## Background
A demolition contractor clears furnaces, cellars and plant rooms where falling masonry and hot steel keep people out. It needs a remote controlled demolition machine that also heats seized steel with an oxy-fuel lance. The contractor runs and repairs its own fleet.

## Goals
- Pass an 800 mm doorway when packed for travel.
- Weigh about one tonne, and never more than 1,200 kg without a tool, for site lifts.
- Carry tools of up to 140 kg, their centre of mass 300 mm ahead of the mounting face. At every reach the load should stay within 75 % of the tipping load.
- Put the tool's mounting face at least 2.6 m from the axis about which the machine swings.
- Swing at least 100° to either side with the gas hose connected.
- Drive at 2 km/h or more, and manage 15° ramps with the heaviest tool.
- Hold the flame at least 1.8 m ahead of the lance's mount.
- Need few kinds of wearing spares.

## Constraints
- Power: 11 kW from a 400 V, 32 A site socket (IEC 60309).
- Tools bolt on with four M16 on a 120 × 65 mm pattern, and take oil through two flat-face G1/2 couplings (ISO 16028).
- Floors range from rubble to finished surfaces that must not be marked. Dust and falling debris are normal.
- Loss of radio or a pressed stop button must stop every drive and the gas. Gas must also stop if the flame goes out.
- Volume is 150 a year, at a build cost of no more than €45,000.
- The maker is a steel fabricator with its own machine shop. Its milling machine travels about one metre, and tooling for covers may cost €20,000 in all.

---

**What the doorway and the tool ask**

The doorway fixes the width and the tool fixes the forces. I size for 1,040 kg of machine, ballast and lance plus 140 kg of tool, or 11.6 kN. The hardest pose is straight ahead with the boom low and level.

**Narrow to drive, wide to work**

1. *Rubber tracks.* Wheels would sink into rubble. Two 180 mm belts, 780 mm over their outsides, rest on 864 mm between sprocket and idler axes and are gentler on finished floors than steel ones.

2. *Four folding legs.* On the tracks alone the front support is 232 mm ahead of the slew axis. Front feet put it 497 mm ahead. On the floor the feet stand about 1,560 mm apart across the machine; folded, they stay inside the belts' width. A leg's cylinder acts 75 mm from its pivot at its lowest, so it lifts 63 kN × 75 / 486 = 9.7 kN at the foot, more than four fifths of the machine with its heaviest tool.

3. *Only a small turret slews.* Slewing the tank and motor with the boom would give a counterweight, but the tank's rear corner lies 724 mm from the slew axis and would sweep far outside the tracks. The motor and pump therefore lie in a 370 mm wide steel tub between the belts, with the tank above. Without a counterweight the machine would tip at about 150 kg at full reach, and the 75 % rule would allow only about 110 kg. To carry 140 kg there, it needs (140 / 0.75 − 150) × 2.7 m / 1.5 m = 66 kg of ballast on the rear leg box. Five laser-cut steel plates of 15 kg give 75 kg, and each can be lifted by hand.

**A boom that folds and still reaches**

4. *Three sections of 795, 1,235 and 850 mm.* Two sections of 1,500 mm reach as far. With the first raised to its limit, though, their elbow stands 1,800 mm high instead of 1,220, and the mass rises with it.

5. *The second cylinder stands on the turret.* At full reach the boom and tool load the foot pin with 6.8 kNm. With the second cylinder mounted on boom 1, the first would have to pull 6.8 / 0.178 = 38 kN of its 43. From the turret the second carries 2.5 kNm of that, which leaves 24 kN. The price is that booms 1 and 2 share their ranges, so two 25 mm square bars in boom 2 stop that joint on boom 1's head.

6. *Welded boxes of S355 plate.* Castings need patterns, which 150 machines a year repay badly. Boom 2 has 6 mm sides and flanges. Where its cylinder pushes, 210 mm from the foot pin, it carries 4.5 kNm on about 56 cm³, or 80 MPa against a yield strength of 355 MPa. That doesn't show that its welds last under hammering; their fatigue must be worked out before release. Booms 1 and 2 are closed at both ends against twisting.

**One cylinder, one pin**

7. *All eight cylinders have a 70 mm bore and a 40 mm rod.* At 165 bar they push 3,848 mm² × 16.5 MPa = 63 kN and pull 43 kN. A 50 mm bore would push only 32 kN, and boom 2 needs 35. Boom 3 could use less, but one gland, piston and seal set serves the cost aim and the contractor's spares shelf.

8. *Every pivot of legs, boom and cylinders is a 35 mm pin of quenched and tempered 42CrMo4 in bronze.* One bush, used 36 times, and three pin lengths cover them.

**What each axis needs and has**

| Axis | Needs | Has |
|---|---|---|
| Boom 1, full reach | 24 kN pull | 43 kN |
| Boom 2, full reach | 5.0 kNm / 0.144 m = 35 kN | 63 kN |
| Boom 3, level | 2.1 kNm / 0.155 m = 14 kN | 63 kN |
| Tool tilt | 140 × 9.81 × 0.43 = 0.6 kNm | at least 1.7 kNm at both ends, at 120 bar |
| Slew, floor 5° out of level | 7.0 × sin 5° = 0.6 kNm | 1.8 kNm |
| Tracks, 15° ramp | 11.6 × sin 15° = 3.0 kN | 2 × 600 / 0.1375 = 8.7 kN |

The slew motor drives a 14-tooth pinion in an 80-tooth ring. Its 400 Nm brake holds 2.3 kNm at the turret. The overturning moment of 7.0 kNm puts 4 × 7.0 / (16 × 0.366) = 4.8 kN on the worst of the ring's sixteen inner M12 screws.

**Eleven kilowatts, one pump**

9. *A 28 cm³ load-sensing pump on a 1,460 rpm motor* gives 41 L/min. At 165 bar that is 11.2 kW before losses, so the pump has a power limiter. The tank holds only about 30 L, less than a minute's flow, so a fan-blown cooler sits in the rear grille.

**A flame on the end of a moving arm**

10. *The lance is clamped on boom 3*, with its flame 2.0 m ahead of the middle of its seat, so valve and hoses stay back from the heat. A coil holds the gas valve open but can't open it. An ultraviolet switch must see the flame, and relighting is done by hand.

11. *Limited slewing protects the gas hose.* Two switches read a cam and leave the slew free for 115° to either side. Beyond that booms 1 and 2 must be up and the lance off its seat.

**Hoses, cables and stops**

Oil, 24 V and bus signals pass through a swivel in the slew ring. Hoses that cross boom joints have a bow of slack. The site cable is clamped to the rear hoop, and its plug tongue folds up so the hood can lift off. The stop button and the radio receiver open a safety relay that cuts the motor contactor, pilot oil and gas.

**Making**

- Frame, legs and booms: laser-cut and bent plate, welded, with pivots bored afterwards so that weld distortion doesn't shift them. Boom 2's end pivots are 1,235 mm apart, beyond the mill's travel, so it is bored in two set-ups.
- Slew seat: faced in the welded core frame, before the track frames make it bulky.
- Pins, bushes, rods, pistons and glands: turned. Pins are ground and rods chromed. Barrels are honed.
- Pinion: 16MnCr5, hobbed and case-hardened.
- Hood and deck covers: 4 mm ABS, thermoformed with 3° of draft. Injection moulds of this size would break the tooling limit.
- Bought: belts, travel drives, slew ring, swivel, motors, pump, valve blocks, cooler, switchgear and gas valve.

**Assembly and service**

1. Fit the track drives, rollers, idlers and belts to the painted frame.
2. Slide the joined motor and pump in from the rear.
3. Hang each pair of legs on two dowels and bolt it on. Slide the ballast plates over two guide studs at the rear and bolt them on.
4. Fit tank, cabinet, slew ring and turret.
5. Hang the booms from the base outward, then the cylinders and tool linkage.
6. Fit slew drive, lamp, covers and cable arm, and clamp on the lance last.

The pump's hoses are reached through a hatch underneath. The ballast also shuts the rear leg box, and comes off to reach the hoses in it. Changing the motor means taking off the ballast and the rear legs, which I accept as a rare job.

**Check against the brief**

- Doorway: met, 780 mm with legs folded, leaving 10 mm each side.
- Mass: 1,040 kg is the design figure. The pieces add up to nearer 1,080 kg before oil and hoses, so the 1,200 kg limit is to be confirmed by weighing.
- 140 kg tool: the cylinders carry it at full reach. The 75 % rule isn't shown yet: with the ballast, tipping is estimated at 150 + 75 × 1.5 / 2.7 = 192 kg, which allows 144 kg, only 3 % more than needed. The machine's mass and its centre, with oil and hoses, have to be worked out first. To be tested; with so little to spare, the tipping test must settle the ballast's final weight.
- Reach: met, 2.9 m to the mounting face.
- Swing: met, 115° each way.
- Speed: met by calculation, 2.5 km/h at 39 L/min.
- Ramp: traction met. Folded, the machine should tip forward at about 22° without the ballast, and later with it; to be tested.
- Flame distance: met, 1.9 m even from the seat's front edge.
- Spares: met, with one bush, one pin diameter, one cylinder seal set and one foot.
- Supply and tool interface: met, with 22 A drawn through a 32 A inlet, four M16 holes at 120 × 65 mm and two flat-face G1/2 couplings.
- Dust and falling debris: open. Wipers, wheel seals and a gasketed cabinet keep dust out, and steel guards cover the leg cylinders and all boom and tilt rods but boom 1's. What blows that bare rod and the ABS covers can take is to be worked out and tested.
- Finished floors: **missed** when working on the legs. Their feet are painted steel and need boards under them. They must get replaceable, non-marking rubber pads, thin enough to stay inside the belts' width when the legs are folded. Still to be worked out are how the pads are held and how thick they must be under load, as the head of the foot's screw lies only 2 mm above the sole. The model doesn't have them, and they must be added before release. Whether the rubber belts leave marks when they turn, or the pads when they slide inward under the rising machine, is to be tested.
- Stop and flame circuits: to be tested.
- Build cost and cover tooling: not costed. Quotes for bought parts and forming tools, and the cost of the maker's own material and labour, must be set against both limits before release. Shared cylinders and pins, plate weldments and thermoformed covers serve them.

The main weak spot is that nothing senses the legs or limits the reach. The operator must lower the feet and respect the load limits. A lock between legs and boom is **missed**. Each leg must get a sensor for the load on its foot, and slew and booms must get sensors for their travel pose, which the limit switches can't tell. The control must keep slew and booms in their travel pose until all four feet carry load, and the feet down until slew and booms are back in it. Still to be worked out are the angles of that pose, the leads across the moving joints, how reliable the lock must be, and the kind of load sensor: oil pressure won't do, as it also rises when a leg's cylinder reaches the end of its stroke with the foot in the air. None of this is in the model that follows, and it must be added before release.

design.py (build123d, millimetres) builds the pieces and their assembly, and ends with product, the parts list, where each made piece names the folder of its shop programs. Its other words: bodies: what moves as one, the first standing still; joins: how the copies of a body hold; joints: a tree, each at 0 in the pose drawn; stops: copies that meet at the end of a range; loops: pins that close a linkage; couples: gears, screws, belts and cables; rolls: how it runs on the floor; cables: drawn only; order: each copy with the way it comes from, and how far; show: about six seconds of the product at work; along: threaded on before the wire is fixed; yearly: how many are made in a year; spec: the ratings, loads, sizes and flows of such a product; drives: what moves each axis; tools: tool points with their payload. Part 1 of 5:

FILE: design.py
"""Remote-controlled demolition robot: 11 kW, one tonne, rubber tracks, four outriggers, a three-part boom and a heating lance."""
import cmath
import functools
import math
from collections import defaultdict
from contextlib import contextmanager
from types import SimpleNamespace

from build123d import *


def polar(length, angle):
    """A point of a plane mechanism, as x + yj."""
    return cmath.rect(length, math.radians(angle))


def heading(p):
    return math.degrees(cmath.phase(p))


def xy(p):
    return p.real, p.imag


def ring_of(d, count, start=0.0):
    return [xy(polar(d / 2, start + 360 * k / count)) for k in range(count)]


def grid(xs, ys):
    return [(x, y) for x in xs for y in ys]


def both(v):
    return -v, v


def mirrored(half, axis=0):
    """A symmetric outline from one half of it; axis is the coordinate that changes sign."""
    return half + [tuple(-v if k == axis else v for k, v in enumerate(p)) for p in reversed(half)]


# ---- Fits and threads
WELD_GAP, RUN_PLAY, PRESS, LEAD_IN, COAT = 0.4, 0.08, 0.06, 1, 0.08
EDGE_BREAK = 0.3  # on cut edges that a hand meets, by tumbler, chamfer mill or grinder; they are drawn square
CLEAR = {4: 4.5, 5: 5.5, 6: 6.6, 8: 9, 10: 11, 12: 13.5, 16: 17.5}
PITCH = {4: 0.7, 5: 0.8, 6: 1, 8: 1.25, 10: 1.5, 12: 1.75, 16: 2}
PORT, PORT_PITCH, PORT_L, SPOT_D, SPOT = 16.66, 1.337, 13, 22, 1.6  # ISO 228 G3/8, spot-faced for its sealing ring

# ---- Pivots: one pin diameter and one bush throughout
PIN_D, PIN_HEAD_D, PIN_HEAD, PIN_CAP, PIN_THREAD, GREASEWAY = 35, 55, 6, 5, 24, 6.8
PIN_PROUD, LOCK_AT, LOCK_D, LOCK_IN = 0.5, 22.5, 5, 10  # the pin ends proud of its fork, and a spring pin keeps it from turning
BUSH_D, BUSH_L, BUSH_CLOSES, HUB_D, BOSS_D = 42, 40, 0.05, 60, 55  # a bush's bore closes as it is pressed in
GRIP_S, GRIP_M, GRIP_L = 111, 141, 161  # over the outer faces of a fork
LONG_PIN_OUTLET = 90  # degrees from the lock: a long pin's grease comes out where it is bent least
END_PLAY = 1
EYE_GAP = BUSH_L + END_PLAY
FORK_BOSS_L = (GRIP_M - GRIP_S) / 2
MOUNT_HUB_L = GRIP_S - 2 * FORK_BOSS_L - END_PLAY

# ---- Tracks
TRACK_Y, TRACK_W, TRACK_PITCH, TRACK_LINKS, SPROCKET_TEETH = 300, 180, 72, 36, 12
WHEEL_X = TRACK_PITCH * (TRACK_LINKS - SPROCKET_TEETH) / 4
WHEEL_R, CARCASS, TREAD = 130, 21, 14
WHEEL_Z = WHEEL_R + CARCASS + TREAD
SPROCKET_T, TOOTH_H, DRIVE_HUB_D, DRIVE_SPIGOT = 25, 18, 140, 110
SPROCKET_BOLTS, HUB_FLANGE_D = ring_of(160, 6), 178
DRIVE_BOLTS, DRIVE_FLANGE_D, DRIVE_FLANGE_T = ring_of(198, 8, 22.5), 220, 12  # outside the hub's flange, where a straight driver reaches them
ROLLER_D, ROLLER_XS = 110, (-165, 20, 205)
ROLLER_Z = CARCASS + TREAD + ROLLER_D / 2
RIM_W, WHEEL_HUB_D, WHEEL_HUB_W = 34, 66, 60
IDLER_HOLE, IDLER_HOLES = 25, ring_of(190, 12) + ring_of(124, 6, 15)
AXLE_D, AXLE_COLLAR, BEARING_D, BEARING_W = 25, 32, 52, 15  # 6205
BEARING_GAP, WHEEL_FLOAT, WHEEL_SEAL_W = 14, 0.2, 7  # the sleeve between the inner rings is longer than the wheel's shoulder
BEARING_OUT = BEARING_GAP / 2 + BEARING_W
AXLE_PLAY, SPACER_PROUD = 0.2, 0.5  # an axle slips in between the walls, and its screw bears on the spacer
BEAM_W, BEAM_T, BEAM_LOW, BEAM_TOP, BEAM_REAR = 140, 6, 66, 235, -240
BEAM_IN = BEAM_W / 2 - BEAM_T
BEAM_LOBE = [(-65, BEAM_LOW, 20), (-40, 44, 20), (80, 44, 20), (105, BEAM_LOW, 20)]  # keeps the belt on the middle roller
BEAM_SIDE = [(BEAM_REAR, BEAM_LOW, 10), *BEAM_LOBE, (495, BEAM_LOW, 30), (545, 125, 50), (545, 195, 15), (500, 208), (500, BEAM_TOP), (BEAM_REAR, BEAM_TOP)]
IDLER_GUARD, IDLER_GUARD_Y = [(320, BEAM_TOP), (495, BEAM_TOP), (480, 272, 20), (345, 272, 20)], 45
BEAM_ROOF = BEAM_TOP - BEAM_T - WHEEL_Z
DRIVE_PLATE_T, DRIVE_LAP_END, DRIVE_PLATE_LOW = 12, 397, -89  # it laps the inner wall as far as the cross tube
DRIVE_PLATE = [(0, 0, 115), (220, DRIVE_PLATE_LOW), (245, -48), (DRIVE_LAP_END, -48), (DRIVE_LAP_END, BEAM_ROOF), (WHEEL_X + BEAM_REAR - 2, BEAM_ROOF)]
DRIVE_TIE = mirrored([(70, -55), (70, 70)])  # an arch over the travel motor, from the drive plate to the tub
CROSS_TUBE, CROSS_WALL, CROSS_XS = 80, 6, (-75, 310)
DOUBLER, DOUBLER_Z = (220, 200, 8), 204  # spreads a cross tube's moment over the tub's wall
BULKHEAD_X, YOKE_X, YOKE_T, FORK_T, FORK_IN, FORK_H = 70, 272, 15, 8, 31, 54
TENSIONER_SPIGOT, NIPPLE_AT, NIPPLE_HOLE = 20, 45, 26
SLIDER_D, SLIDER_FLANGE, SLIDER_PLAY = 32, (44, 4), 0.5  # the idler slides in slots of the beam
IDLER_BACK, IDLER_FORWARD = 30, 15  # to change the belt, and to take up its stretch; the idler is drawn where it runs
IDLER_SLOT = (-IDLER_BACK - SLIDER_D / 2, IDLER_FORWARD + SLIDER_D / 2)

# ---- Chassis
TUB_X, TUB_Y, TUB_LOW, TUB_TOP, TUB_T = 605, 185, 80, 397, 6
TOP_T, SEAT_T, END_T = 8, 15, 12
FLOOR_Z = TUB_TOP + TOP_T
REAR_X, PANEL_Y, PANEL_CREASE, PANEL_T = -540, 306, -370, 4
PANEL_REAR_Y = PANEL_Y - (PANEL_CREASE - REAR_X) * math.tan(math.radians(6))
PANEL_SIDE = [(REAR_X - 5, 342), (-440, 342, 10), (-385, 392), (-345, 392), (-82, 350, 5), (-82, 436), (-500, 586), (REAR_X - 5, 586)]
PANEL_VENT = [(-150, 413, 4), (-94, 413, 4), (-94, 428, 4), (-150, 440, 4)]
REAR_WALL = mirrored([(193, FLOOR_Z), (193, 342), (PANEL_REAR_Y + PANEL_T, 342), (PANEL_REAR_Y + PANEL_T, 586)])
TOP_PLATE = mirrored([(-TUB_X, -192), (REAR_X, -192), (REAR_X, -PANEL_REAR_Y), (PANEL_CREASE, -PANEL_Y, 20), (130, -PANEL_Y, 20), (170, -220, 30),
                      (340, -220, 30), (380, -285, 20), (440, -285, 20), (490, -192, 30), (TUB_X, -192)], 1)
NOSE_Z, NOSE_X, BELLY_X, SKID_T = 210, 572, 540, 4  # under this height the chassis stays inside the curve of the tracks
NOSE = [(NOSE_X, 130), (NOSE_X, NOSE_Z)]
SKID_PLAY = 1  # tub and end flange stand clear of the skid plate, so that only its lip bears
NOTCH_Z = NOSE_Z + SKID_PLAY
TUB_NOTCH = [(BELLY_X, 0), (BELLY_X, 104), (555, 104), *((x - SKID_PLAY, z + SKID_PLAY, 8) for x, z in NOSE), (TUB_X + 10, NOTCH_Z), (TUB_X + 10, 0)]  # its step is left open as a drain
END_FLANGE = mirrored([(153, TUB_TOP, 20), (153, NOTCH_Z), (195, NOTCH_Z), (195, 415, 20), (150, 452, 20)])  # narrower than the gap between the belts
HATCH_X, HATCH, HATCH_LAP, HATCH_SCREWS = 120, (320, 220), 28, grid((-174, -58, 58, 174), both(124))  # under the pump
RIB, RIB_X, VALVE_PAD = (2 * (TUB_Y - TUB_T), 50, 12), 183, (270, 60, 12)  # ribs under the slew ring's bolt circle
HOSE_SLOTS = grid([-85], both(110))

# ---- Outriggers, in the plane across the machine
LEG_PIVOT = 265 + 295j
LEG_ANCHOR = LEG_PIVOT + polar(118, 103)
LEG_ANGLE, LEG_PIN, LEG_L, LEG_T, LEG_IN = -9, 525, 620, 6, 56
LEG_SIDE_T, LEG_NOTCH = 8, (113, 64, -60)  # a wide notch passes the cylinder's boss when the leg is folded
LEG_KINK, SOLE_ANGLE, SOLE_L = 520 - 50j, 22, 106
LEG_TOP, LEG_TOP_ANGLE, LEG_TOP_L = 385 + 84j, -12, 236
LEG_SIDE = [(0, -6, 48), (521, -55), (LEG_L, -15), (LEG_L, 41), (382, 91), (195, 72), LEG_NOTCH]
FOOT_AT = LEG_KINK + polar(60, SOLE_ANGLE)
FOOT = [(CLEAR[12], 0), (70, 0), (70, 10), (119, 14), (120, 14.5), (120, 23.5), (119, 24), (70, 34), (20, 34), (20, 20), (CLEAR[12], 20)]  # the rim has chamfers
SHIELD_W, SHIELD_UP, SHIELD_POSTS = 138, 81, (92, 200)
SHIELD_SIDE = [(0, 90), (0, 45), (55, -10, 10), (300, -10, 20), (420, 45, 10), (420, 90)]
BOX_T, BOX_WEB_T = 10, 5
BOX_X = TUB_X + END_T + BOX_T + GRIP_M / 2
BOX_PLATE = mirrored([(179, NOSE_Z + 24, 24), (*xy(LEG_PIVOT), 45), (*xy(LEG_ANCHOR), 42), (120, 438, 30)])
BOX_FACE = mirrored([(130, 265, 40), *BOX_PLATE[1:3], (120, 430, 30)])
BOX_WEB = mirrored([(100, 300), (100, 456)])
BOX_BOLTS, BOX_DOWELS, DOWEL_D, DOWEL_L = mirrored([*grid([166], (230, 290, 350)), (130, 428)]), grid(both(60), [428]), 10, 24
DRIVER_HOLE, GROMMET_D, GROMMETS = 21, 40, grid(both(112), [245])
SKID_LIP, SKID_SCREWS = (507, 545), grid([522], range(-140, 141, 40))  # a lip is screwed under the floor, so that the tub's end can't skew
SKID = [*grid(SKID_LIP, [TUB_LOW]), *NOSE, (TUB_X + END_T + BOX_T, NOSE_Z)]  # shuts the end of the tub, and comes off with the box
BOX_COVER, BOX_COVER_Z = (280, 150), 345
BOX_COVER_SCREWS = grid(both(122), (BOX_COVER_Z - 55, BOX_COVER_Z + 55))
BALLAST, BALLAST_COUNT, BALLAST_SCREWS = (400, 240, 20), 5, grid(both(100), [250]) + grid(both(60), [430])  # 15 kg a plate; it fits between the heads of the pins

# ---- Slew ring and turret; the turret's sizes count from the slew axis
SLEW_X = 200
RING_Z, RING_H, RING_STEP, RING_D, RACE_D = FLOOR_Z + SEAT_T, 55, 8, 476, 400
MODULE, RING_TEETH, PINION_TEETH, SHIFT, BACKLASH, PINION_W = 4, 80, 14, 0.3, 0.3, 38
INNER_BOLTS, OUTER_BOLTS = ring_of(366, 16, 11.25), ring_of(440, 16)
SEAT_D, SEAT_BORE, PILOT, PILOT_PLAY = 420, 328, 5, 0.1  # a rim centres the inner race and a spigot the outer, and so set the mesh
SEAT_EARS, SEAT_EAR_D = ring_of(SEAT_D + 4, 4, 45), 26  # for facing, tie studs pass through these ears, top plate and tub floor
BASE_Z, BASE_T, CHEEK_T = RING_Z + RING_H, 15, 15
TURRET_Z = BASE_Z + BASE_T
SLEW_MOTOR = polar(MODULE * (RING_TEETH - PINION_TEETH) / 2, -115)
SAE_A_PILOT, SAE_A_BOLTS, SLEW_SHAFT_L, SLEW_JOURNAL = 82.55, grid(both(53.2), [0]), 60, 40  # SAE A flange
SPLINES, SLEW_SHAFT, SPLINE_D, SPLINE_W = 6, 26, 32, 6  # ISO 14, centred on its minor diameter
SPLINE_SLOT, SPLINE_TOOTH, SPLINE_TIP = SPLINE_W + 0.07, SPLINE_W - 0.07, SPLINE_D - 0.4  # sliding fit: slots H11 in the hardened hub, teeth d10, tips a11
SWITCH_D, SWITCH_PITCH, SWITCH_GAP, SLEW_SWITCH_L, BOOM_SWITCH_L = 18, 1, 4, 75, 30  # inductive limit switches, IEC 60947-5-2
SLEW_FREE, SWITCH_SPREAD, CAM_TRACK, CAM_W, CAM_T = 115, 20, 88, 24, 3  # within 115 degrees of straight ahead, both switches see the cam
SLEW_SWITCHES = [xy(polar(CAM_TRACK, 180 + a)) for a in both(SWITCH_SPREAD)]
INPUT_BOX_Y, INPUT_BOX_SCREWS = 180, grid(both(48), [0])
SWIVEL_D, SWIVEL_NECK, SWIVEL_BOLTS, SPINDLE_D, SPINDLE_FLATS = 100, 90, ring_of(128, 4, 45), 64, 54
TOWER_XS, TOWER_Y, TOWER_T, SHELF_Z = (-138, 8), -170, 10, 715
TOWER_FOOT, TOWER_KNEE = 26, 610  # a post bridges the slew motor's flange and the boom's foot pin, so both its seams lie clear of them
CHEEK_FOOT, CHEEK_ARCH = 180, (84, 26)  # the cheeks' 10 mm fillets end short of the ring's screws, and of the slew motor's flange
LAMP_X, ROOF_Z, ROOF_IN = -105, 900, -88
LAMP_SIDE = [(LAMP_X - TOWER_T, SHELF_Z + TOWER_T), (5, SHELF_Z + TOWER_T), (5, ROOF_Z), (-245, ROOF_Z), (-245, 880), (-150, 878, 20), (LAMP_X - TOWER_T, 845, 20)]
LAMP_HOLES, LAMP_HOLE = grid(range(-90, -10, 24), range(790, 850, 25)), 17
LAMP_Y, LAMP_Z, LAMP_WIRE_Z, LAMP_SCREWS = -127, 815, 772, grid([0], both(20))
VALVE_SCREWS, TURRET_VALVE_Y, CHASSIS_VALVE_X = grid(both(121), both(14)), 125, 480
BASE_TIES = grid(both(100), [-160])  # with two of the valve's holes, they hold the turret on pillars for facing; screws shut them

# ---- Boom, each link in its own plane with its foot pin as origin
BOOM1_FOOT, BOOM1_L, BOOM1_ANGLE = 250 + 570j, 795, 50
BOOM2_L, BOOM2_ANGLE = 1235, 0
BOOM3_L, BOOM3_ANGLE = 850, -23
BOOM2_FOOT = BOOM1_FOOT + polar(BOOM1_L, BOOM1_ANGLE)
BOOM3_FOOT = BOOM2_FOOT + polar(BOOM2_L, BOOM2_ANGLE)
TOOL_PIVOT = BOOM3_FOOT + polar(BOOM3_L, BOOM3_ANGLE)
RAM1_ANCHOR, RAM2_ANCHOR = 10 + 635j, 388 + 565j  # on the turret
BOOM1_HORN = 825 + 115j
BOOM1_SWITCH = BOOM1_FOOT + polar(60, 126)  # in the far cheek: boom 1's side covers it from +25 degrees up
BOOM2_SWITCH = polar(70, 85)  # on boom 2's far side: boom 1's horn covers it from -25 degrees up
BOOM2_LUG, RAM3_ANCHOR = 210 - 45j, 425 - 82j
BOOM3_LUG, RAM4_ANCHOR, ROCKER_PIVOT = 155 - 170j, 114j, 760
NARROW_IN, NARROW_T, WIDE_IN, WIDE_T, FLANGE_T = 42, 8, 58, 6, 6  # booms 1 and 3 are narrow; boom 2 forks over both
BOOM2_RANGE, BOOM1_WAIST, BOOM1_HEAD = (-85, 25), (260, 0, 54), 49
STOP_BAR, STOP_ANGLE, STOP_TIP, STOP_RAISED, STOP_FOLDED = (25, 25), 10, 95, 70, 75  # two bars across boom 2 land on boom 1's head
STOP_ROOT_R = 25  # the tooth runs into the head by a radius, which ends where the bar begins
STOP_ROOT = BOOM1_L + complex(STOP_RAISED, -STOP_ROOT_R) * polar(1, STOP_ANGLE)
BOOM1_SIDE = [(0, 0, 45), BOOM1_WAIST, (BOOM1_L, 0, BOOM1_HEAD), (*xy(STOP_ROOT), -STOP_ROOT_R), xy(BOOM1_L + polar(STOP_TIP, STOP_ANGLE)),
              (*xy(BOOM1_HORN), 38), (650, 202, -150), (260, 6, 54)]
BOOM1_FLANGE, BOOM1_DEPTH = (70, 750), 72
LIP_LAND, WEEP_D, WEEP_AT = 8, 8, 62  # folded lips shut booms 1 and 2 against twisting; a hole vents and drains each box
BOOM2_SIDE = [(0, 0, 56), (*xy(BOOM2_LUG), 45), (*xy(RAM3_ANCHOR), 38), (690, -342, -300), (BOOM2_L, 0, 42)]
BOOM2_TOP = (86 + 44j, 1172 + 32j)
BELLY_HEEL, HEEL_LIP, BELLY_TOE, TOE_LIP, TOE_ANGLE = 112 - 5j, 48.5, 1095 - 35j, 97, 40  # the front lip slants clear of boom 3 when that is folded
BOOM2_BELLY = [xy(BELLY_HEEL + polar(HEEL_LIP, 90)), xy(BELLY_HEEL), (560, -5), (700, -35), xy(BELLY_TOE), xy(BELLY_TOE + polar(TOE_LIP, TOE_ANGLE))]
LANCE_ANGLE, HORN_TOP, HORN_HALF = 12, 47, 42
BOOM3_SIDE = [(0, 0, 45), (100, -140, 25), (*xy(BOOM3_LUG), 38), (320, -165, -120), (BOOM3_L, 0, 43), (150, 125, -85),
              *(xy(RAM4_ANCHOR + complex(x, HORN_TOP) * polar(1, LANCE_ANGLE)) for x in (HORN_HALF, -HORN_HALF))]
BOOM3_FLANGE, BOOM3_DEPTH = (110, 795), 62
ROCKER_L, ROCKER_EYE, ROCKER_TIE, ROCKER_T, TIE_D = 300, 225 + 52j, 275 + 55j, 10, 20
ROCKER_SIDE = [(0, 0, 36), (150, -411, -400), (ROCKER_L, 0, 33), (*xy(ROCKER_TIE), 23), (*xy(ROCKER_EYE), 37), (190, -80, 168)]
LINK_L, MOUNT_ANGLE, MOUNT_EYE = 185, -9, polar(135, 60)
EAR_T, TOOL_FACE, TOOL_PLATE_T, TOOL_PLATE, TOOL_MID = 15, 130, 15, (170, 150), 60
TOOL_HOLES = grid(both(60), (-55, 10))  # under the link's pin, where a socket fits on their nuts
MOUNT_EAR = [(0, 0, 42), (TOOL_FACE - TOOL_PLATE_T, -8), (TOOL_FACE - TOOL_PLATE_T, 128), (*xy(MOUNT_EYE), 39)]
CHEEK = [(SLEW_X - CHEEK_FOOT, TURRET_Z), (SLEW_X + CHEEK_FOOT, TURRET_Z), (*xy(RAM2_ANCHOR), 40), (*xy(RAM1_ANCHOR), 42)]
GUIDE_D, GUIDE_W, GUIDE_H, GUIDE_R, GUIDE1_X, GUIDE2_X = 8, 68, 30, 12, 400, 850
GUIDE_DROP = 92  # boom 2's guides hang down beside its cylinder
UNION_L, UNION_D, TILT_HOSE = 84, 19, 14
COUPLING_X, COUPLING_THREAD, COUPLING_PITCH, COUPLINGS = 300, 20.96, 1.814, grid([28], both(19))  # ISO 228 G1/2
COUPLING_STUD = 34  # through bracket and lock nut, with 16 left for the hose's nut

# ---- Cylinders: one bore and one rod for all eight
BORE, BARREL_D, ROD_D, COLLAR_D, SLIDE_PLAY, OIL_BAR = 70, 80, 40, 95, 0.1, 165
EYE_R, EYE_NECK, GUARD_NECK, EYE_FOOT = 33, 36, 66, 50
CAP_L, PISTON_L, ROD_SOCKET, ROD_THREAD, COLLAR_L, GLAND_FLANGE, GLAND_HEAD_D = 34, 32, 4, 30, 50, 8, 88
SPIGOT_D, SPIGOT, ROOT_D, BEVEL = 71, 3, 73, 2.5  # the cap centres in the barrel, under a V seam
SKIRT_D, SKIRT = 79, 14  # the collar centres on the barrel, and is welded at the end of its skirt
COLLAR_BORE, MOUTH_D, CONE = 75, 73, 5  # the piston's seal passes clear of the port, and a cone leads it into the barrel
ROD_PILOT, STUB_D, STUB, ROD_BEVEL = 37, 12, 5, 10  # the rod enters its seals by a pilot and a cone; a stub centres it in its eye, under a bevel seam
PISTON_HOME, STUB_DRILL = EYE_NECK + CAP_L + SPIGOT, STUB + 0.5 + 0.3 * STUB_D
PORT_AT, OIL_WAY, GLAND_THREAD, GLAND_PITCH, COLLAR_LAND, GLAND_RING = 12, 8, 80, 1.5, 32, (70, 3)
PISTON_RING, RING_RECESS, TILT_BAR = (22, 2), (27.4, 1.5), 120  # an O-ring between two walls shuts the piston's screw hole against either side
PISTON_RELIEF_D, PISTON_RELIEF = 60, 1  # only its rim lands on the cap, so oil gets behind a piston that is home
PISTON_GROOVE, ROD_SEAL_GROOVE, WIPER_GROOVE, O_RING_GROOVE = (62, 18, 24), (48, 36, 42), (48, 52, 56), (70.2, 25, 29)  # diameter, from, to
PISTON_TAPE, ROD_TAPE, GUIDED_PLAY, WIPER_MOUTH = (67, 4, 14), (43, 8, 28), 0.4, 45  # piston and rod run on guide tapes; the wiper's lip stands free
RAMS = {"Boom 1": (635.5, 352, EYE_NECK), "Boom 2": (607.5, 352, GUARD_NECK), "Boom 3": (621.5, 377, GUARD_NECK),
        "Tilt": (707, 272, GUARD_NECK), "Leg": (413.5, 197, EYE_NECK)}  # closed length, stroke, neck of the rod's eye
GUARD_W, GUARD_T, GUARD_UP, GUARD_DOWN, GUARD_START, GUARD_LAP, GUARD_SCREWS = 110, 3, 51, 24, 32, 70, (41, 57)

# ---- Lance, along its own axis from the middle of its seat
SEAT, CLAMP_H, CLAMP_T, CLAMP_W, CLAMP_XS, CLAMP_SCREW, CLAMP_SLIT = (120, 110, 10), 20, 20, 70, both(40), 24, 1
SEAT_FAR, FLAME_SWITCH_AT = 80, (45, 54)  # on its far side the seat carries one switch that feels the handle and one that sees the flame
HANDLE_D, HANDLE, LANCE_D, LANCE_WALL, LANCE_END, OXYGEN_D, SOCKET = 28, (-55, 240), 18, 2, 1915, 8, 16
GAS_THREAD, GAS_PITCH, GAS_STUD, GAS_VALVE_L, COIL_OUT = 20, 1.5, 12, 45, 50
MIXER_L, OXYGEN_SOCKET, FEED_D, FUEL_D, FUEL_HOLES = 20, 8, 3, 2, ring_of(11.6, 4)
# Injector: at 4.5 bar the jet passes 1.9 g/s of oxygen and gains 0.4 bar in the throat; the flame holes take 0.1, so the fuel sees 0.3 bar of suction
JET_D, JET_L, JET_NOSE, JET_TIP, JET_CONE, FUEL_ROOM, FUEL_GAP = 1.4, 6, 7, 2.4, 4, 4, 1
MIXING_L, THROAT_D, DIFFUSER_D, DIFFUSER_L = 40, 4, 6, 10
GAS_SOCKET, INTAKE_D = GAS_STUD + FUEL_ROOM, JET_NOSE + 2 * FUEL_GAP
JET_END, INTAKE_L = MIXER_L + GAS_SOCKET + JET_CONE, (INTAKE_D - THROAT_D) / 2 / math.tan(math.radians(30))
NOZZLE_D, NOZZLE_L, CHAMBER_D, CHAMBER_END, FLAME_D, FLAME_HOLES = 25, 40, 16, 32, 1.6, ring_of(11, 9)

# ---- Hood, deck and rear frame
SKIN, DRAFT, SKIN_HOLE, LIMITER = 4, 3, 12.5, (12, 20, 1)
HOOD_REAR, HOOD_LOW, HOOD_REAR_LOW, DECK_REAR, DECK_Z, DECK_LOW, SEAM = -500, 440, 590, -78, 470, 348, 2
HOOD_CROWN = ([(-620, 380), (220, 380), (-10, 520, 150), (-300, 925, 200), (-585, 846, 60)], 309, 50)  # side view, half width, edge radius
HOOD_SHOULDER = ([(-600, 380), (10, 380), (-260, 690, 300), (-570, 755, 60)], 318, 50)
HOOD_VENTS = [[(-492, 768, 8), (-345, 758, 10), (-375, 828, 20), (-425, 824, 30)],
              [(-200, 632, 8), (-140, 575, 8), (-100, 575, 8), (-142, 634, 8)],
              [(-122, 556, 8), (-80, 505, 8), (-45, 505, 8), (-84, 558, 8)]]
HOOD_Y = HOOD_SHOULDER[1] - 2.5  # a narrow land along the rim, to lie on while it is trimmed
HOOD_CLEAR_R, HOOD_SCREW_XS, HOOD_SCREW_Z, BRACKET_T, BRACKET_W = 280, (-450, -305), 622, 4, 30
DECK_Y, DECK_FRONT, DECK_CORNER, DECK_EDGE, DECK_HOLE_R = 322, 590, 70, 25, 244
DECK_NOTCH = [(405, DECK_LOW - 20), (425, 422, 20), (540, 422, 30), (570, DECK_LOW - 20)]
DECK_VENT = [(-68, 434, 6), (-8, 451, 6), (-8, 464, 6), (-68, 456, 6)]
DECK_POSTS, POST_D, POST_L, POST_THREAD = [(110, 262), (410, 255), (530, 150)], 20, SHIELD_UP - BARREL_D / 2, 16
HOOP_X, HOOP_D, HOOP_WALL, HOOP_R, HOOP_Y, HOOP_Z = -520, 35, 6, 80, 265, 995
HOOP = mirrored([(HOOP_Y, FLOOR_Z), (HOOP_Y, 915), (110, HOOP_Z)])
GRILLE_X, GRILLE_T, GRILLE_SCREWS = -580, 2, grid(both(HOOP_Y), (620, 790))
GRILLE_FACE = mirrored([(290, 590), (290, 885), (188, 885), (188, 925, 10), (105, 968, 10)])
GRILLE_SLOTS = grid(both(68), range(645, 860, 25))
PAD_XS, PAD_T, ARM_T, ARM_W, LEAF_SCREWS = (-58, 16), 10, 8, 60, grid([20], both(18))
MAINS_D, GAS_D, RELIEF_BORE = 20, 30, 18  # two clamps squeeze the site cable by a tenth, and take its pull to the hoop
RELIEF_BODY, RELIEF_COVER_T, RELIEF_SCREWS = (30, 55, 32), 8, grid([0], both(16.5))  # DIN 3015-2, group 3S
RELIEF_AT, RELIEF_SWING, RELIEF_XS = -42 - 96j, -20, both(16)  # from the middle of the hoop
GAS_GUIDE_W, GAS_GUIDE_H, GAS_GUIDE_AT = 52, 48, -20 + 72j  # the gas hose runs free in a bow, and draws what the boom needs from the floor
PAD_Z = HOOP_Z + HOOP_D / 2
ARM_Z, ARM_END = PAD_Z + PAD_T + COAT, -398 + 944j
CABLE_ARM = [xy(ARM_END), (-68, ARM_Z), (0, ARM_Z)]
HINGE_AT, PLUG_SWING, HINGE_GAP = -16 - 13j, -35, 1  # the plug points aside, out of the circle that the folded boom's cylinder sweeps
TONGUE, TONGUE_ANGLE = 94 + 972j, -9  # from its hinge
PLUG_TONGUE = [(HINGE_GAP, ARM_Z), (77, ARM_Z), xy(TONGUE), xy(TONGUE + polar(125, TONGUE_ANGLE))]
ARM_SCREWS = [xy(HINGE_AT + complex(-x, y) * polar(1, PLUG_SWING)) for x, y in LEAF_SCREWS]
LEAF_L, LEAF_T, KNUCKLE_D, KNUCKLE_W, TONGUE_OPENS = 30, 4, 14, 20, 120  # the tongue folds up to let the hood off
INLET_AT, INLET_SCREWS = TONGUE + polar(72, TONGUE_ANGLE), grid([34], both(16))
LOOP_R, LOOP_D, LOOP_ANGLE = 48, 6, 330

# ---- Power unit, tank and electrics
MOTOR_X, MOTOR_H, MOUNT_H, MOTOR_FEET = -130, 132, 25, grid((-267, -89), both(108))  # IEC 132 B35
MOTOR_Z = TUB_LOW + TUB_T + MOUNT_H + MOTOR_H
MOUNT_THREAD, WASHER_T = 9, 2
MOTOR_BOLTS, MOTOR_HOLE, MOTOR_FLANGE_T, MOTOR_SHAFT = ring_of(265, 4, 45), 14.5, 14, 38  # IEC 60072 flange FF265, with plain holes
BELL_L, BELL_FLANGE_T, FLANGE_WASHER_T = 140, 16, 2.5
PUMP_SHAFT, PUMP_KEY, PUMP_KEY_TOP, SAE_B_PILOT, SAE_B_BOLTS = 22.225, 6.35, 13.85, 101.6, grid(both(73), [0])  # SAE J744 B: 7/8 in shaft, 1/4 in key
TANK_XS, TANK_Y, TANK_TOP, TANK_T, LID_T, TANK_FOOT = (-480, -120), 250, 580, 3, 6, 38
TANK_RIM_T, TANK_RIM_W, TANK_GASKET_T, TANK_SQUEEZE = 8, 28, 2, 0.3
TANK_LID_SCREWS = grid(range(-114, 115, 76), both(244)) + grid(both(172), range(-200, 201, 80))
TANK_SCREWS, LID_Z = grid((-420, -180), both(275)), TANK_TOP + TANK_RIM_T + TANK_GASKET_T - TANK_SQUEEZE + LID_T
FILTER_AT, FILTER_BOWL, FILTER_SCREWS, BREATHER_AT, SENSOR_AT, SUCTION_AT = (-185, 175), 64, grid([0], both(48)), (-365, 205), (-160, -205), (-300, -136)
SUCTION_D, SUCTION_L, SUCTION_THREAD, SUCTION_PITCH, SUCTION_BORE = 56, 36, 42, 2, 32  # ISO 6149 M42 x 2: 41 L/min flow at 0.85 m/s
SEAL_MOUTH, SEAL_DEPTH, SEAL_ANGLE, SUCTION_DEPTH = 44.4, 3.1, 15, 22.5  # ISO 6149-1: the port's cone squeezes the O-ring by a fifth
SUCTION_STUD, SUCTION_NECK, SUCTION_RING = 16, (39, -4, 0), (38.6, 2.9)  # ISO 6149-3
DRAIN_AT, OUTLET_AT, DRAIN_D, BOND_AT = (-400, 128), (-365, 222), 32, (-100, 225)  # G1/2, flush with the floor: the pump's leak oil comes in, old oil goes out
STUB_OUT, FITTING_STUD, LEAK_BORE, PUMP_PORTS, PUMP_HALF = 12, 14, 12, 130, 56
CABINET_XS, CABINET_YS, CABINET_H, CABINET_T = (-410, -220), (-240, 96), 122, 2
CABINET_Z = LID_Z + POST_L
CABINET_POSTS = grid((-390, -240), (-218, 74))
CABINET_MID, CABINET_MID_Y = sum(CABINET_XS) / 2, sum(CABINET_YS) / 2
CABINET_RIM, CABINET_RIM_W, LID_SKIRT = (112, 187), 23, 14  # half sizes; the lid's screws stand outside the walls
CABINET_SCREWS = grid(both(CABINET_RIM[0] - 8), range(-165, 166, 110)) + grid(both(40), both(CABINET_RIM[1] - 8))
FOAM_T, FOAM_FITTED = 3, 2  # the lid lands on standoffs when its gasket is squeezed by a third
RAIL_Y, RAIL_L, RAIL_SCREWS = -26, 210, grid([0], both(93))
GLANDS, GLAND_D = [(-68, 40), (-68, 88), (70, 70)], 25  # mains, motor, control: each faces a free lane beside the switchgear
BOARD, BOARD_Y, BOARD_HOLES, STANDOFF = (120, 90, 1.6), -182, grid(both(54), both(39)), 12
SOCKETS = {**{name: (14 * k - 42, 38) for k, name in enumerate(("J1", "J2", "J3", "J4", "J11", "J5", "J6"))}, "J7": (-32, -38), "J8": (5, -38), "J9": (30, -38)}
RECEIVER_AT, RECEIVER_SCREWS = (-168, -60), grid([0], both(66))
COOLER_Z, COOLER_T, COOLER_SCREWS, FAN_SCREWS, STOP_AT, STOP_D = 745, 58, grid(both(148), both(100)), grid(both(95), both(95)), (0, 920), 22


# ======== Sketches and features
CUT, KEEP = Mode.SUBTRACT, Mode.INTERSECT
FAR = 2000


def rounded(corners, closed=True):
    """Lines through corners (x, y), with an arc at each corner (x, y, radius)."""
    points, runs, edges = [complex(*c[:2]) for c in corners], [], []
    for k, (p, corner) in enumerate(zip(points, corners)):
        if len(corner) == 2:
            runs.append([p])
            continue
        a, b = ((q - p) / abs(q - p) for q in (points[k - 1], points[(k + 1) % len(points)]))
        r, half = corner[2], abs(cmath.phase(b / a)) / 2
        runs.append([p + a * r / math.tan(half), p + (a + b) / abs(a + b) * r * (1 / math.sin(half) - 1), p + b * r / math.tan(half)])
    for k, run in enumerate(runs):
        if closed or k:
            edges.append(Edge.make_line(xy(runs[k - 1][-1]), xy(run[0])))
        if len(run) > 1:
            edges.append(Edge.make_three_point_arc(*map(xy, run)))
    return Wire(edges)


def outline(corners):
    return Face(rounded(corners))


def oblong(x0, x1, y0, y1, r=0):
    return outline([(*p, r) if r else p for p in ((x0, y0), (x1, y0), (x1, y1), (x0, y1))])


def wrap(circles):
    """The outline that runs anticlockwise round circles (x, y, radius) and corners (x, y); a negative radius is hollow."""
    discs = [(complex(*c[:2]), c[2] if len(c) > 2 else 0) for c in circles]
    pairs = list(zip(discs, discs[1:] + discs[:1]))
    normals = [(q - p) / abs(q - p) * cmath.rect(1, -math.acos((r - s) / abs(q - p))) for (p, r), (q, s) in pairs]
    edges = []
    for k, ((p, r), (q, s)) in enumerate(pairs):
        before, after = normals[k - 1], normals[k]
        if r:
            turn = cmath.phase(after / before) % math.copysign(math.tau, r)
            edges.append(Edge.make_three_point_arc(*(xy(p + r * before * cmath.rect(1, turn * f)) for f in (0, 0.5, 1))))
        edges.append(Edge.make_line(xy(p + r * after), xy(q + s * after)))
    return Face(Wire(edges))


def folded(line, t):
    """The section of a bent sheet, t thick, that lies to the left of a line."""
    r = 2.5 * t if t >= 5 else 1.5 * t
    points = [complex(*p) for p in line]
    ways = [(q - p) / abs(q - p) for p, q in zip(points, points[1:])]
    right, left = [], []
    for p, a, b in zip(points, ways[:1] + ways, ways + ways[-1:]):
        turn = cmath.phase(b / a)
        q = p + 1j * (a + b) / abs(a + b) * t / math.cos(turn / 2)
        right.append(xy(p) if a == b else (*xy(p), r + t * (turn > 0)))
        left.append(xy(q) if a == b else (*xy(q), r + t * (turn < 0)))
    return outline(right + left[::-1])


def at(p, z=0, angle=0):
    return Pos(p.real, p.imag, z) * Rot(0, 0, angle)


def disc(d, at=(0, 0)):
    return Pos(*at) * Face(Wire.make_circle(d / 2))


def gear(teeth, root, tip, thicker):
    """Involute teeth of 20 degrees between two radii, the first on +x."""
    pitch, pressure = MODULE * teeth / 2, math.radians(20)
    base = pitch * math.cos(pressure)
    half = (math.pi * MODULE / 2 + 2 * SHIFT * MODULE * math.tan(pressure) + thicker) / (2 * pitch) + math.tan(pressure) - pressure
    start = max(root, base)
    radii = [start + (tip - start) * (k / 4) ** 1.5 for k in range(5)]
    flank = [cmath.rect(r, math.tan(math.acos(base / r)) - math.acos(base / r) - half) for r in radii]
    foot, step, edges = flank[0] * polar(root / start, -0.5 * (root < base)), polar(1, 360 / teeth), []
    for k in range(teeth):
        up, down = [p * step**k for p in flank], [p.conjugate() * step**k for p in reversed(flank)]
        edges += [Edge.make_spline([Vector(*xy(p)) for p in side]) for side in (up, down)]
        edges += [Edge.make_line(xy(up[-1]), xy(down[0])), Edge.make_line(xy(foot.conjugate() * step**k), xy(foot * step ** (k + 1)))]
        if root < base:
            edges += [Edge.make_line(xy(foot * step**k), xy(up[0])), Edge.make_line(xy(down[-1]), xy(foot.conjugate() * step**k))]
    return Face(Wire(edges))


def slab(sketches, start, end, plane=Plane.XY, mode=Mode.ADD):
    """Extrudes sketches between two heights over a plane."""
    faces = sketches if isinstance(sketches, list) else [sketches]
    extrude([plane.offset(start) * f for f in faces], amount=end - start, dir=plane.z_dir, mode=mode)


def holes(points, d, start=-FAR, end=FAR, plane=Plane.XY):
    slab([disc(d, p) for p in points], start, end, plane, CUT)


def turned(profile, plane=Plane.XY, mode=Mode.ADD):
    """Revolves a profile of (diameter, height) about a plane's normal."""
    revolve(plane * (Plane.XZ * outline([(d / 2, z) for d, z in profile])), Axis(plane.origin, plane.z_dir), mode=mode)


def drill_depth(size, depth):
    return depth + 3 * PITCH[size]


def tapped(size, depth, at, into):
    """A blind tapped hole, with the tap drill's run-out and point."""
    core, deep = round(size - PITCH[size], 1), drill_depth(size, depth)
    turned([(0, 0), (size, 0), (size, depth), (core, depth), (core, deep), (0, deep + 0.3 * core)], Plane(at, z_dir=into), CUT)


def sleeve(bore, d, length, c=LEAD_IN):
    """The profile of a ring with all four edges chamfered."""
    return [(bore, c), (bore + 2 * c, 0), (d - 2 * c, 0), (d, c), (d, length - c), (d - 2 * c, length), (bore + 2 * c, length), (bore, length - c)]


def groove(d, sizes):
    floor, start, end = sizes
    return [(d, start), (floor, start), (floor, end), (d, end)]


CENTRE = [(0, 0)]


# ======== Pivots
def make_pin(grip, outlet=0):
    d, tip = PIN_D - RUN_PLAY, -grip - PIN_PROUD
    with BuildPart() as pin:
        turned([(0, tip), (d - 2, tip), (d, tip + 2), (d, 0), (PIN_HEAD_D, 0), (PIN_HEAD_D, PIN_HEAD - 1), (PIN_HEAD_D - 2, PIN_HEAD), (0, PIN_HEAD)])
        tapped(12, PIN_THREAD, (0, 0, tip), (0, 0, 1))
        floor = 8 - grip / 2
        turned([(0, PIN_HEAD), (8, PIN_HEAD), (8, -3), (GREASEWAY, -3), (GREASEWAY, floor), (0, floor - 2)], mode=CUT)
        holes(CENTRE, 4, 0, PIN_D, Plane((0, 0, floor + 5), z_dir=xy(polar(1, outlet))))
        holes([(LOCK_AT, 0)], CLEAR[LOCK_D])
    return pin.part


def make_boss(length):
    with BuildPart() as boss:
        turned(sleeve(PIN_D, BOSS_D, length))
        holes([(LOCK_AT, 0)], LOCK_D, length - LOCK_IN - 1, length)
    return boss.part


def make_pad(length, width, t, tapped_at=()):
    """A plain plate that is welded on: a doubler, a rib or a pad with M8 holes."""
    with BuildPart() as pad:
        slab(oblong(*both(length / 2), *both(width / 2), 5), 0, t)
        if tapped_at:
            holes(tapped_at, 8)
    return pad.part


def make_sleeve(bore, d, length, c=LEAD_IN):
    """Bushes, hubs and spacers."""
    with BuildPart() as ring:
        turned(sleeve(bore, d, length, c))
    return ring.part


def make_washer(bore, d):
    with BuildPart() as washer:
        slab(disc(d), 0, PIN_CAP)
        holes(CENTRE, bore)
    return washer.part


def make_post(length):
    with BuildPart() as post:
        turned([(0, 0), (POST_D, 0), (POST_D, length - 1), (POST_D - 2, length), (0, length)])
        tapped(8, POST_THREAD, (0, 0, length), (0, 0, -1))
    return post.part


# ======== Chassis
def make_tub():
    with BuildPart() as tub:
        slab(folded(mirrored([(-TUB_Y, TUB_TOP), (-TUB_Y, TUB_LOW)]), TUB_T), *both(TUB_X), Plane.YZ)
        slab([outline([(end * x, *rest) for x, *rest in TUB_NOTCH]) for end in both(1)], *both(FAR), Plane.XZ, CUT)
        holes([(-WHEEL_X, WHEEL_Z)], 80, plane=Plane.XZ)  # hoses to the travel drives
        holes([(MOTOR_X + x, y) for x, y in MOTOR_FEET], CLEAR[10])
        slab([oblong(x, x + 16, 270, 370, 7) for x in range(-570, -440, 32)], *both(FAR), Plane.XZ, CUT)  # air for the motor
        slab(Pos(HATCH_X, 0) * oblong(*both(HATCH[0] / 2), *both(HATCH[1] / 2), 30), 0, FAR, mode=CUT)
        holes([(HATCH_X + x, y) for x, y in HATCH_SCREWS], 8)
        holes(mirrored(SKID_SCREWS), 8)
        holes([(SLEW_X + x, y) for x, y in SEAT_EARS], CLEAR[8])
    return tub.part


def make_belly_hatch():
    with BuildPart() as hatch:
        slab(oblong(*both(HATCH[0] / 2 + HATCH_LAP), *both(HATCH[1] / 2 + HATCH_LAP), 14), 0, GUARD_T)
        holes(HATCH_SCREWS, CLEAR[8])
    return hatch.part


def make_skid_plate():
    with BuildPart() as plate:
        slab(folded(SKID[::-1], SKID_T), *both(TUB_Y), Plane.XZ)
        holes(SKID_SCREWS, CLEAR[8])
    return plate.part


def make_top_plate():
    with BuildPart() as plate:
        slab(outline(TOP_PLATE), 0, TOP_T)
        slab([oblong(-470, -150, -170, 170, 30), Pos(CHASSIS_VALVE_X, 0) * oblong(-42, 42, -140, 140, 25)], 0, TOP_T, mode=CUT)
        holes([OUTLET_AT], DRAIN_D + 14)
        slab([Pos(*p) * oblong(-26, 40, -55, 55, 20) for p in HOSE_SLOTS], 0, TOP_T, mode=CUT)
        holes([(SLEW_X, 0)], SWIVEL_D + 1)
        holes([(SLEW_X + x, y) for x, y in SWIVEL_BOLTS] + TANK_SCREWS, 8)
        holes([BOND_AT], 6)
        holes([(SLEW_X + x, y) for x, y in SEAT_EARS], CLEAR[8])
    return plate.part


def make_slew_seat():
    """Its face, and the rim that centres the inner race, are milled in the welded core frame."""
    with BuildPart() as seat:
        slab([disc(SEAT_D), *(disc(SEAT_EAR_D, p) for p in SEAT_EARS)], 0, SEAT_T + PILOT)
        holes(SEAT_EARS, CLEAR[8])
        holes(CENTRE, RACE_D - PILOT_PLAY, SEAT_T)
        holes(CENTRE, SEAT_BORE)
        holes(INNER_BOLTS, 12)
    return seat.part


def make_end_flange():
    with BuildPart() as flange:
        slab(outline(END_FLANGE), 0, END_T)
        holes(BOX_BOLTS, 12)
        holes(BOX_DOWELS, DOWEL_D)
    return flange.part


def make_side_panel(side):
    with BuildPart() as panel:
        slab(folded([(REAR_X + 0.5, PANEL_REAR_Y + 0.05), (PANEL_CREASE, PANEL_Y), (0, PANEL_Y)], PANEL_T), 0, FAR)
        slab(outline(PANEL_SIDE), *both(FAR), Plane.XZ, KEEP)
        slab(outline(PANEL_VENT), *both(FAR), Plane.XZ, CUT)
        if side < 0:
            mirror(about=Plane.XZ, mode=Mode.REPLACE)
    return panel.part


def make_rear_wall():
    with BuildPart() as wall:
        slab(outline(REAR_WALL), 0, PANEL_T)
    return wall.part


def make_hoop():
    with BuildPart() as hoop:
        path = Plane.YZ * rounded([HOOP[0], *((*p, HOOP_R) for p in HOOP[1:-1]), HOOP[-1]], closed=False)
        with BuildSketch(Plane((0, *HOOP[0]))):
            Circle(HOOP_D / 2)
            Circle(HOOP_D / 2 - HOOP_WALL, mode=CUT)
        sweep(path=path)
        holes(GRILLE_SCREWS, 6, -HOOP_D, 0, Plane.YZ)
    return hoop.part


def make_arm_pad():
    """It carries the arm, the tongue, the gas hose's bow and the cable's clamps."""
    with BuildPart() as pad:
        slab([oblong(*PAD_XS, RELIEF_AT.imag, ARM_W / 2 + 6, 8),
              at(GAS_GUIDE_AT) * oblong(-16, 16, -GAS_GUIDE_W, GAS_GUIDE_W / 2 + 10, 8),
              at(RELIEF_AT, angle=RELIEF_SWING) * oblong(*both(RELIEF_XS[1] + RELIEF_BODY[0] / 2 + 4), *both(RELIEF_BODY[1] / 2 + 5), 8)], 0, PAD_T)
        holes(ARM_SCREWS, 8)
        holes([xy(RELIEF_AT + complex(x, y) * polar(1, RELIEF_SWING)) for x in RELIEF_XS for _, y in RELIEF_SCREWS], 10)
    return pad.part


INLET = Pos(INLET_AT.real, 0, INLET_AT.imag) * Rot(0, -TONGUE_ANGLE, 0)


def make_cable_arm():
    with BuildPart() as arm:
        slab(folded(CABLE_ARM, ARM_T), *both(ARM_W / 2), Plane.XZ)
        slab(at(HINGE_AT, angle=PLUG_SWING) * oblong(-HINGE_GAP, 2 * ARM_W, *both(2 * ARM_W)), 0, FAR, mode=CUT)
        holes(ARM_SCREWS, CLEAR[8])
    return arm.part


def make_plug_tongue():
    with BuildPart() as tongue:
        slab(folded(PLUG_TONGUE, ARM_T), *both(ARM_W / 2), Plane.XZ)
        holes(LEAF_SCREWS, 8)
        holes(INLET_SCREWS, CLEAR[6], -1, ARM_T + 1, Plane(INLET))
    return tongue.part


def make_hinge_leaf(moving):
    """Half of a torque hinge. The moving half has the middle knuckle, the pin, and a lug that lands on the fixed half."""
    r, side, half, middle = KNUCKLE_D / 2, 1 if moving else -1, ARM_W / 2, KNUCKLE_W / 2
    with BuildPart() as leaf:
        slab(oblong(side * (r + 0.5), side * LEAF_L, -r, LEAF_T - r), -half, half)
        for span in [both(middle - 0.1)] if moving else [(-half, -middle), (middle, half)]:
            slab([disc(KNUCKLE_D), oblong(0, side * LEAF_L, -r, LEAF_T - r)], *span)
        if moving:
            slab(disc(r), -half, half)
            slab(Rot(0, 0, -TONGUE_OPENS) * oblong(-12, 0, *both(r - LEAF_T)), *both(middle - 0.1))
        else:
            holes(CENTRE, r + 0.05)
        holes([(side * x, z) for x, z in LEAF_SCREWS], CLEAR[8], plane=Plane.XZ)
    return leaf.part


def make_cable_ring():
    with BuildPart() as ring:
        revolve(Plane.XZ * disc(LOOP_D, (LOOP_R, 0)), Axis.Z, LOOP_ANGLE)
    return ring.part


def make_grille():
    on_hoop = HOOP_X - HOOP_D / 2 - GRILLE_T
    with BuildPart() as grille:
        slab(folded(mirrored([(on_hoop, HOOP_Y + 15), (on_hoop, HOOP_Y - 25), (GRILLE_X, HOOP_Y - 65)], 1), GRILLE_T), 0, FAR)
        slab(outline(GRILLE_FACE), *both(FAR), Plane.YZ, KEEP)
        slab([Pos(*p) * oblong(-60, 60, -9, 9, 6) for p in GRILLE_SLOTS], *both(FAR), Plane.YZ, CUT)
        holes(GRILLE_SCREWS + [(y, COOLER_Z + z) for y, z in COOLER_SCREWS], CLEAR[6], plane=Plane.YZ)
        holes([STOP_AT], STOP_D + 0.5, plane=Plane.YZ)
    return grille.part

# ======== Tracks
def make_track_beam(side):
    """The outer wall with the top, for the right (-1) or left (1) track, or the flat inner wall (0)."""
    angle = [(side * BEAM_W / 2, 0), (side * BEAM_W / 2, BEAM_TOP), (-side * BEAM_IN, BEAM_TOP)]
    with BuildPart() as beam:
        slab(folded(angle[::side], BEAM_T) if side else oblong(*both(BEAM_T / 2), BEAM_LOW, BEAM_TOP), *both(TUB_X), Plane.YZ)
        slab(outline(BEAM_SIDE), *both(FAR), Plane.XZ, KEEP)
        if side:
            slab(oblong(WHEEL_X - WHEEL_R - IDLER_BACK, TUB_X, *both(RIM_W / 2 + 4), 8), 0, FAR, mode=CUT)
            holes([(BULKHEAD_X + NIPPLE_AT, WHEEL_Z)], NIPPLE_HOLE, plane=Plane.XZ)  # for the grease gun
        holes(grid(ROLLER_XS, [ROLLER_Z]), CLEAR[10], plane=Plane.XZ)
        slab(Pos(WHEEL_X, WHEEL_Z) * oblong(*IDLER_SLOT, *both(SLIDER_D / 2 + SLIDER_PLAY), 12), *both(FAR), Plane.XZ, CUT)  # the idler's travel
    return beam.part


def make_cross_tube():
    with BuildPart() as tube:
        with BuildSketch():
            RectangleRounded(CROSS_TUBE, CROSS_TUBE, 2 * CROSS_WALL)
            RectangleRounded(CROSS_TUBE - 2 * CROSS_WALL, CROSS_TUBE - 2 * CROSS_WALL, CROSS_WALL, mode=CUT)
        extrude(amount=TRACK_Y - BEAM_W / 2 - TUB_Y - DOUBLER[2])
    return tube.part


def make_idler_guard():
    with BuildPart() as guard:
        slab(outline(IDLER_GUARD), *both(BEAM_T / 2))
    return guard.part


def make_drive_plate():
    with BuildPart() as plate:
        slab(wrap(DRIVE_PLATE), 0, DRIVE_PLATE_T)
        slab(oblong(245, DRIVE_LAP_END - 25, -22, 36, 20), 0, DRIVE_PLATE_T, mode=CUT)  # for a slot weld
        holes(CENTRE, DRIVE_SPIGOT + 0.5)
        holes(DRIVE_BOLTS, 10)
    return plate.part


def make_beam_end():
    """Closes the beam between the drive plate and the outer wall."""
    with BuildPart() as end:
        slab(outline([(DRIVE_FACE, DRIVE_PLATE_LOW), (BEAM_IN, DRIVE_PLATE_LOW), (BEAM_IN, BEAM_ROOF, 16), (DRIVE_FACE, BEAM_ROOF)]), *both(BEAM_T / 2))
    return end.part


def make_drive_tie():
    with BuildPart() as tie:
        slab(folded(DRIVE_TIE, BEAM_T), TUB_Y, TRACK_Y - BEAM_IN)
    return tie.part


def make_thrust_plate(half_width, t, hole):
    """The bulkhead and the yoke, between which the tensioner pushes."""
    with BuildPart() as plate:
        slab(oblong(*both(half_width), *both(FORK_H / 2 + 5)), 0, t)
        holes(CENTRE, hole)
    return plate.part


def make_fork_arm():
    root = YOKE_X + YOKE_T - WHEEL_X
    with BuildPart() as arm:
        slab(wrap([(root, FORK_H / 2), (root, -FORK_H / 2), (0, 0, FORK_H / 2)]), 0, FORK_T)
        holes(CENTRE, AXLE_COLLAR + 0.3)
    return arm.part


def make_wheel(d):
    """Idler and track roller: a rim that runs between the belt's guide lugs, and two seats, each for a bearing and its seal."""
    hub, rim, shoulder, seat = WHEEL_HUB_W / 2, RIM_W / 2, (BEARING_GAP - WHEEL_FLOAT) / 2, BEARING_D - 0.015  # M7
    with BuildPart() as wheel:
        turned(mirrored([(BEARING_D - 6, shoulder), (seat, shoulder), (seat, hub - 1), (BEARING_D + 2, hub),
                         (WHEEL_HUB_D, hub), (WHEEL_HUB_D, rim), (d - 4, rim), (d, rim - 2)], 1))
        if d > ROLLER_D:
            holes(IDLER_HOLES, IDLER_HOLE)
    return wheel.part


def make_wheel_seal():
    """DIN 3760; its lips are drawn into the collar that they run on."""
    body, lip = AXLE_COLLAR + 3, AXLE_COLLAR - 0.8
    with BuildPart() as seal:
        turned([(body, 0), (BEARING_D, 0), (BEARING_D, WHEEL_SEAL_W), (body, WHEEL_SEAL_W), (lip, WHEEL_SEAL_W - 1), (body, WHEEL_SEAL_W / 2), (lip, 1.5)])
    return seal.part


def make_axle(half):
    d, tip = AXLE_D - 0.01, SPACER_PROUD - half
    with BuildPart() as axle:
        turned([(0, tip), (d - 2, tip), (d, tip + 1), (d, BEARING_OUT), (AXLE_COLLAR - 1.5, BEARING_OUT), (AXLE_COLLAR, BEARING_OUT + 1.5),
                (AXLE_COLLAR, half - 1), (AXLE_COLLAR - 2, half), (0, half)])
        tapped(10, 18, (0, 0, half), (0, 0, -1))
        tapped(10, 18, (0, 0, tip), (0, 0, 1))
    return axle.part


def make_axle_sleeve(length):
    return make_sleeve(AXLE_D + 0.1, AXLE_COLLAR, length, 0.5)


def make_slider():
    """Screwed tight on the idler's axle, it leaves the beam's wall free."""
    (flange, t), low = SLIDER_FLANGE, -BEAM_T - 2 * SLIDER_PLAY
    with BuildPart() as slider:
        turned([(10.5, low), (SLIDER_D - 1, low), (SLIDER_D, low + 0.5), (SLIDER_D, 0), (flange, 0), (flange, t - 1), (flange - 2, t), (10.5, t)])
    return slider.part


def make_sprocket():
    tooth = [polar(WHEEL_R - 4, -8), polar(WHEEL_R + TOOTH_H, -2.5), polar(WHEEL_R + TOOTH_H, 2.5), polar(WHEEL_R - 4, 8)]
    with BuildPart() as sprocket:
        slab(disc(2 * WHEEL_R), *both(SPROCKET_T / 2))
        slab([Rot(0, 0, 360 * k / SPROCKET_TEETH) * outline([xy(p) for p in tooth]) for k in range(SPROCKET_TEETH)], *both(SPROCKET_T / 2))
        holes(CENTRE, DRIVE_HUB_D + 0.4)
        holes(SPROCKET_BOLTS, CLEAR[10])
    return sprocket.part


def on_track(link):
    """The place of a link on the belt's inner face: x along the belt, y outward."""
    half, bend = TRACK_LINKS / 2, SPROCKET_TEETH / 2
    k = link % half
    straight = min(k, half - bend)
    return Rot(0, 0, 180 * (link // half)) * Pos(straight * TRACK_PITCH - WHEEL_X, 0) * Rot(0, 0, -180 * (k - straight) / bend) * Pos(0, WHEEL_R)


def make_track():
    tread = outline([(-23, CARCASS - 4), (23, CARCASS - 4), (15, CARCASS + TREAD), (-15, CARCASS + TREAD)])
    guide = outline([(-16, 3), (-7, -18), (7, -18), (16, 3)])
    with BuildPart() as track:
        with BuildSketch():
            SlotCenterToCenter(2 * WHEEL_X, 2 * (WHEEL_R + CARCASS))
            SlotCenterToCenter(2 * WHEEL_X, 2 * WHEEL_R, mode=CUT)
        extrude(amount=TRACK_W / 2, both=True)
        slab([on_track(k + 0.5) * tread for k in range(TRACK_LINKS)], *both(TRACK_W / 2))
        for start in (-38, 18):
            slab([on_track(k + 0.5) * guide for k in range(TRACK_LINKS)], start, start + 20)
        slab([on_track(k) * oblong(-17, 17, -5, CARCASS + 1) for k in range(TRACK_LINKS)], *both(SPROCKET_T / 2 + 0.5), mode=CUT)
    return track.part


DRIVE_FACE = DRIVE_PLATE_T - BEAM_IN


def make_travel_motor():
    face = DRIVE_FACE + DRIVE_FLANGE_T
    with BuildPart() as motor:
        turned([(0, -102), (DRIVE_SPIGOT - 10, -102), (DRIVE_SPIGOT, -97), (DRIVE_SPIGOT, DRIVE_FACE), (DRIVE_FLANGE_D, DRIVE_FACE), (DRIVE_FLANGE_D, face),
                (170, face), (170, -32), (90, -32), (90, 50), (0, 50)])
        holes(DRIVE_BOLTS, CLEAR[10])
    return motor.part


def make_travel_hub():
    with BuildPart() as hub:
        turned([(90.1, -31.5), (HUB_FLANGE_D, -31.5), (HUB_FLANGE_D, -SPROCKET_T / 2), (DRIVE_HUB_D, -SPROCKET_T / 2), (DRIVE_HUB_D, 64),
                (DRIVE_HUB_D - 16, 74), (0, 74), (0, 50.5), (90.1, 50.5)])
        holes(SPROCKET_BOLTS, 10)
        holes(ring_of(80, 2), 14, 70, 74)  # oil plugs
    return hub.part


def make_tensioner():
    length = YOKE_X - BULKHEAD_X
    with BuildPart() as tensioner:
        turned([(0, -14), (TENSIONER_SPIGOT, -14), (TENSIONER_SPIGOT, 0), (66, 0), (66, 95), (32, 95), (32, length), (0, length)])
        holes(CENTRE, 12, length - 22, length)
        slab(disc(8, (0, NIPPLE_AT)), 30, 48, Plane.XZ)  # grease valve
    return tensioner.part


# ======== Outriggers
def make_box_plate(outer):
    with BuildPart() as plate:
        slab(wrap(BOX_FACE if outer else BOX_PLATE), 0, BOX_T)
        holes(mirrored([xy(LEG_PIVOT), xy(LEG_ANCHOR)]), PIN_D)
        holes(mirrored([xy(LEG_PIVOT + LOCK_AT), xy(LEG_ANCHOR + LOCK_AT)]), LOCK_D)
        holes(BOX_COVER_SCREWS, 8)  # they hold the plate for boring; the outer plate's are tapped for the cover
        if outer:
            slab(Pos(0, BOX_COVER_Z) * oblong(-80, 80, -60, 60, 30), 0, BOX_T, mode=CUT)
            holes(BOX_BOLTS, DRIVER_HOLE)
            holes(BALLAST_SCREWS, 12)  # used at the rear
        else:
            holes(GROMMETS, GROMMET_D)
            holes(BOX_BOLTS, CLEAR[12])
            holes(BOX_DOWELS, DOWEL_D + 0.5)
    return plate.part


def make_grommet():
    with BuildPart() as grommet:
        turned(mirrored([(22, BOX_T / 2 + 3), (GROMMET_D + 6, BOX_T / 2 + 3), (GROMMET_D + 6, BOX_T / 2), (GROMMET_D, BOX_T / 2)], 1))
    return grommet.part


def make_box_web():
    with BuildPart() as web:
        slab(folded(BOX_WEB, BOX_WEB_T), *both(GRIP_M / 2))
    return web.part


def make_box_cover():
    with BuildPart() as cover:
        slab(Pos(0, BOX_COVER_Z) * oblong(*both(BOX_COVER[0] / 2), *both(BOX_COVER[1] / 2), 15), 0, GUARD_T)
        holes(BOX_COVER_SCREWS, CLEAR[8])
    return cover.part


def make_ballast_plate():
    with BuildPart() as plate:
        slab(Pos(0, BOX_COVER_Z) * oblong(*both(BALLAST[0] / 2), *both(BALLAST[1] / 2), 10), 0, BALLAST[2])
        holes(BALLAST_SCREWS, CLEAR[12])
    return plate.part


def make_side_plate(shape, t, hubs, bosses):
    """The side of a leg or boom, with the holes that its hubs and bosses are welded in."""
    with BuildPart() as side:
        slab(wrap(shape), 0, t)
        for places, d in ((hubs, HUB_D), (bosses, BOSS_D)):
            if places:
                holes(map(xy, places), d + WELD_GAP)
    return side.part


def make_flange(length, half_width):
    """The flat top or belly of a leg or boom."""
    with BuildPart() as flange:
        slab(oblong(0, length, 0, FLANGE_T), *both(half_width))
    return flange.part
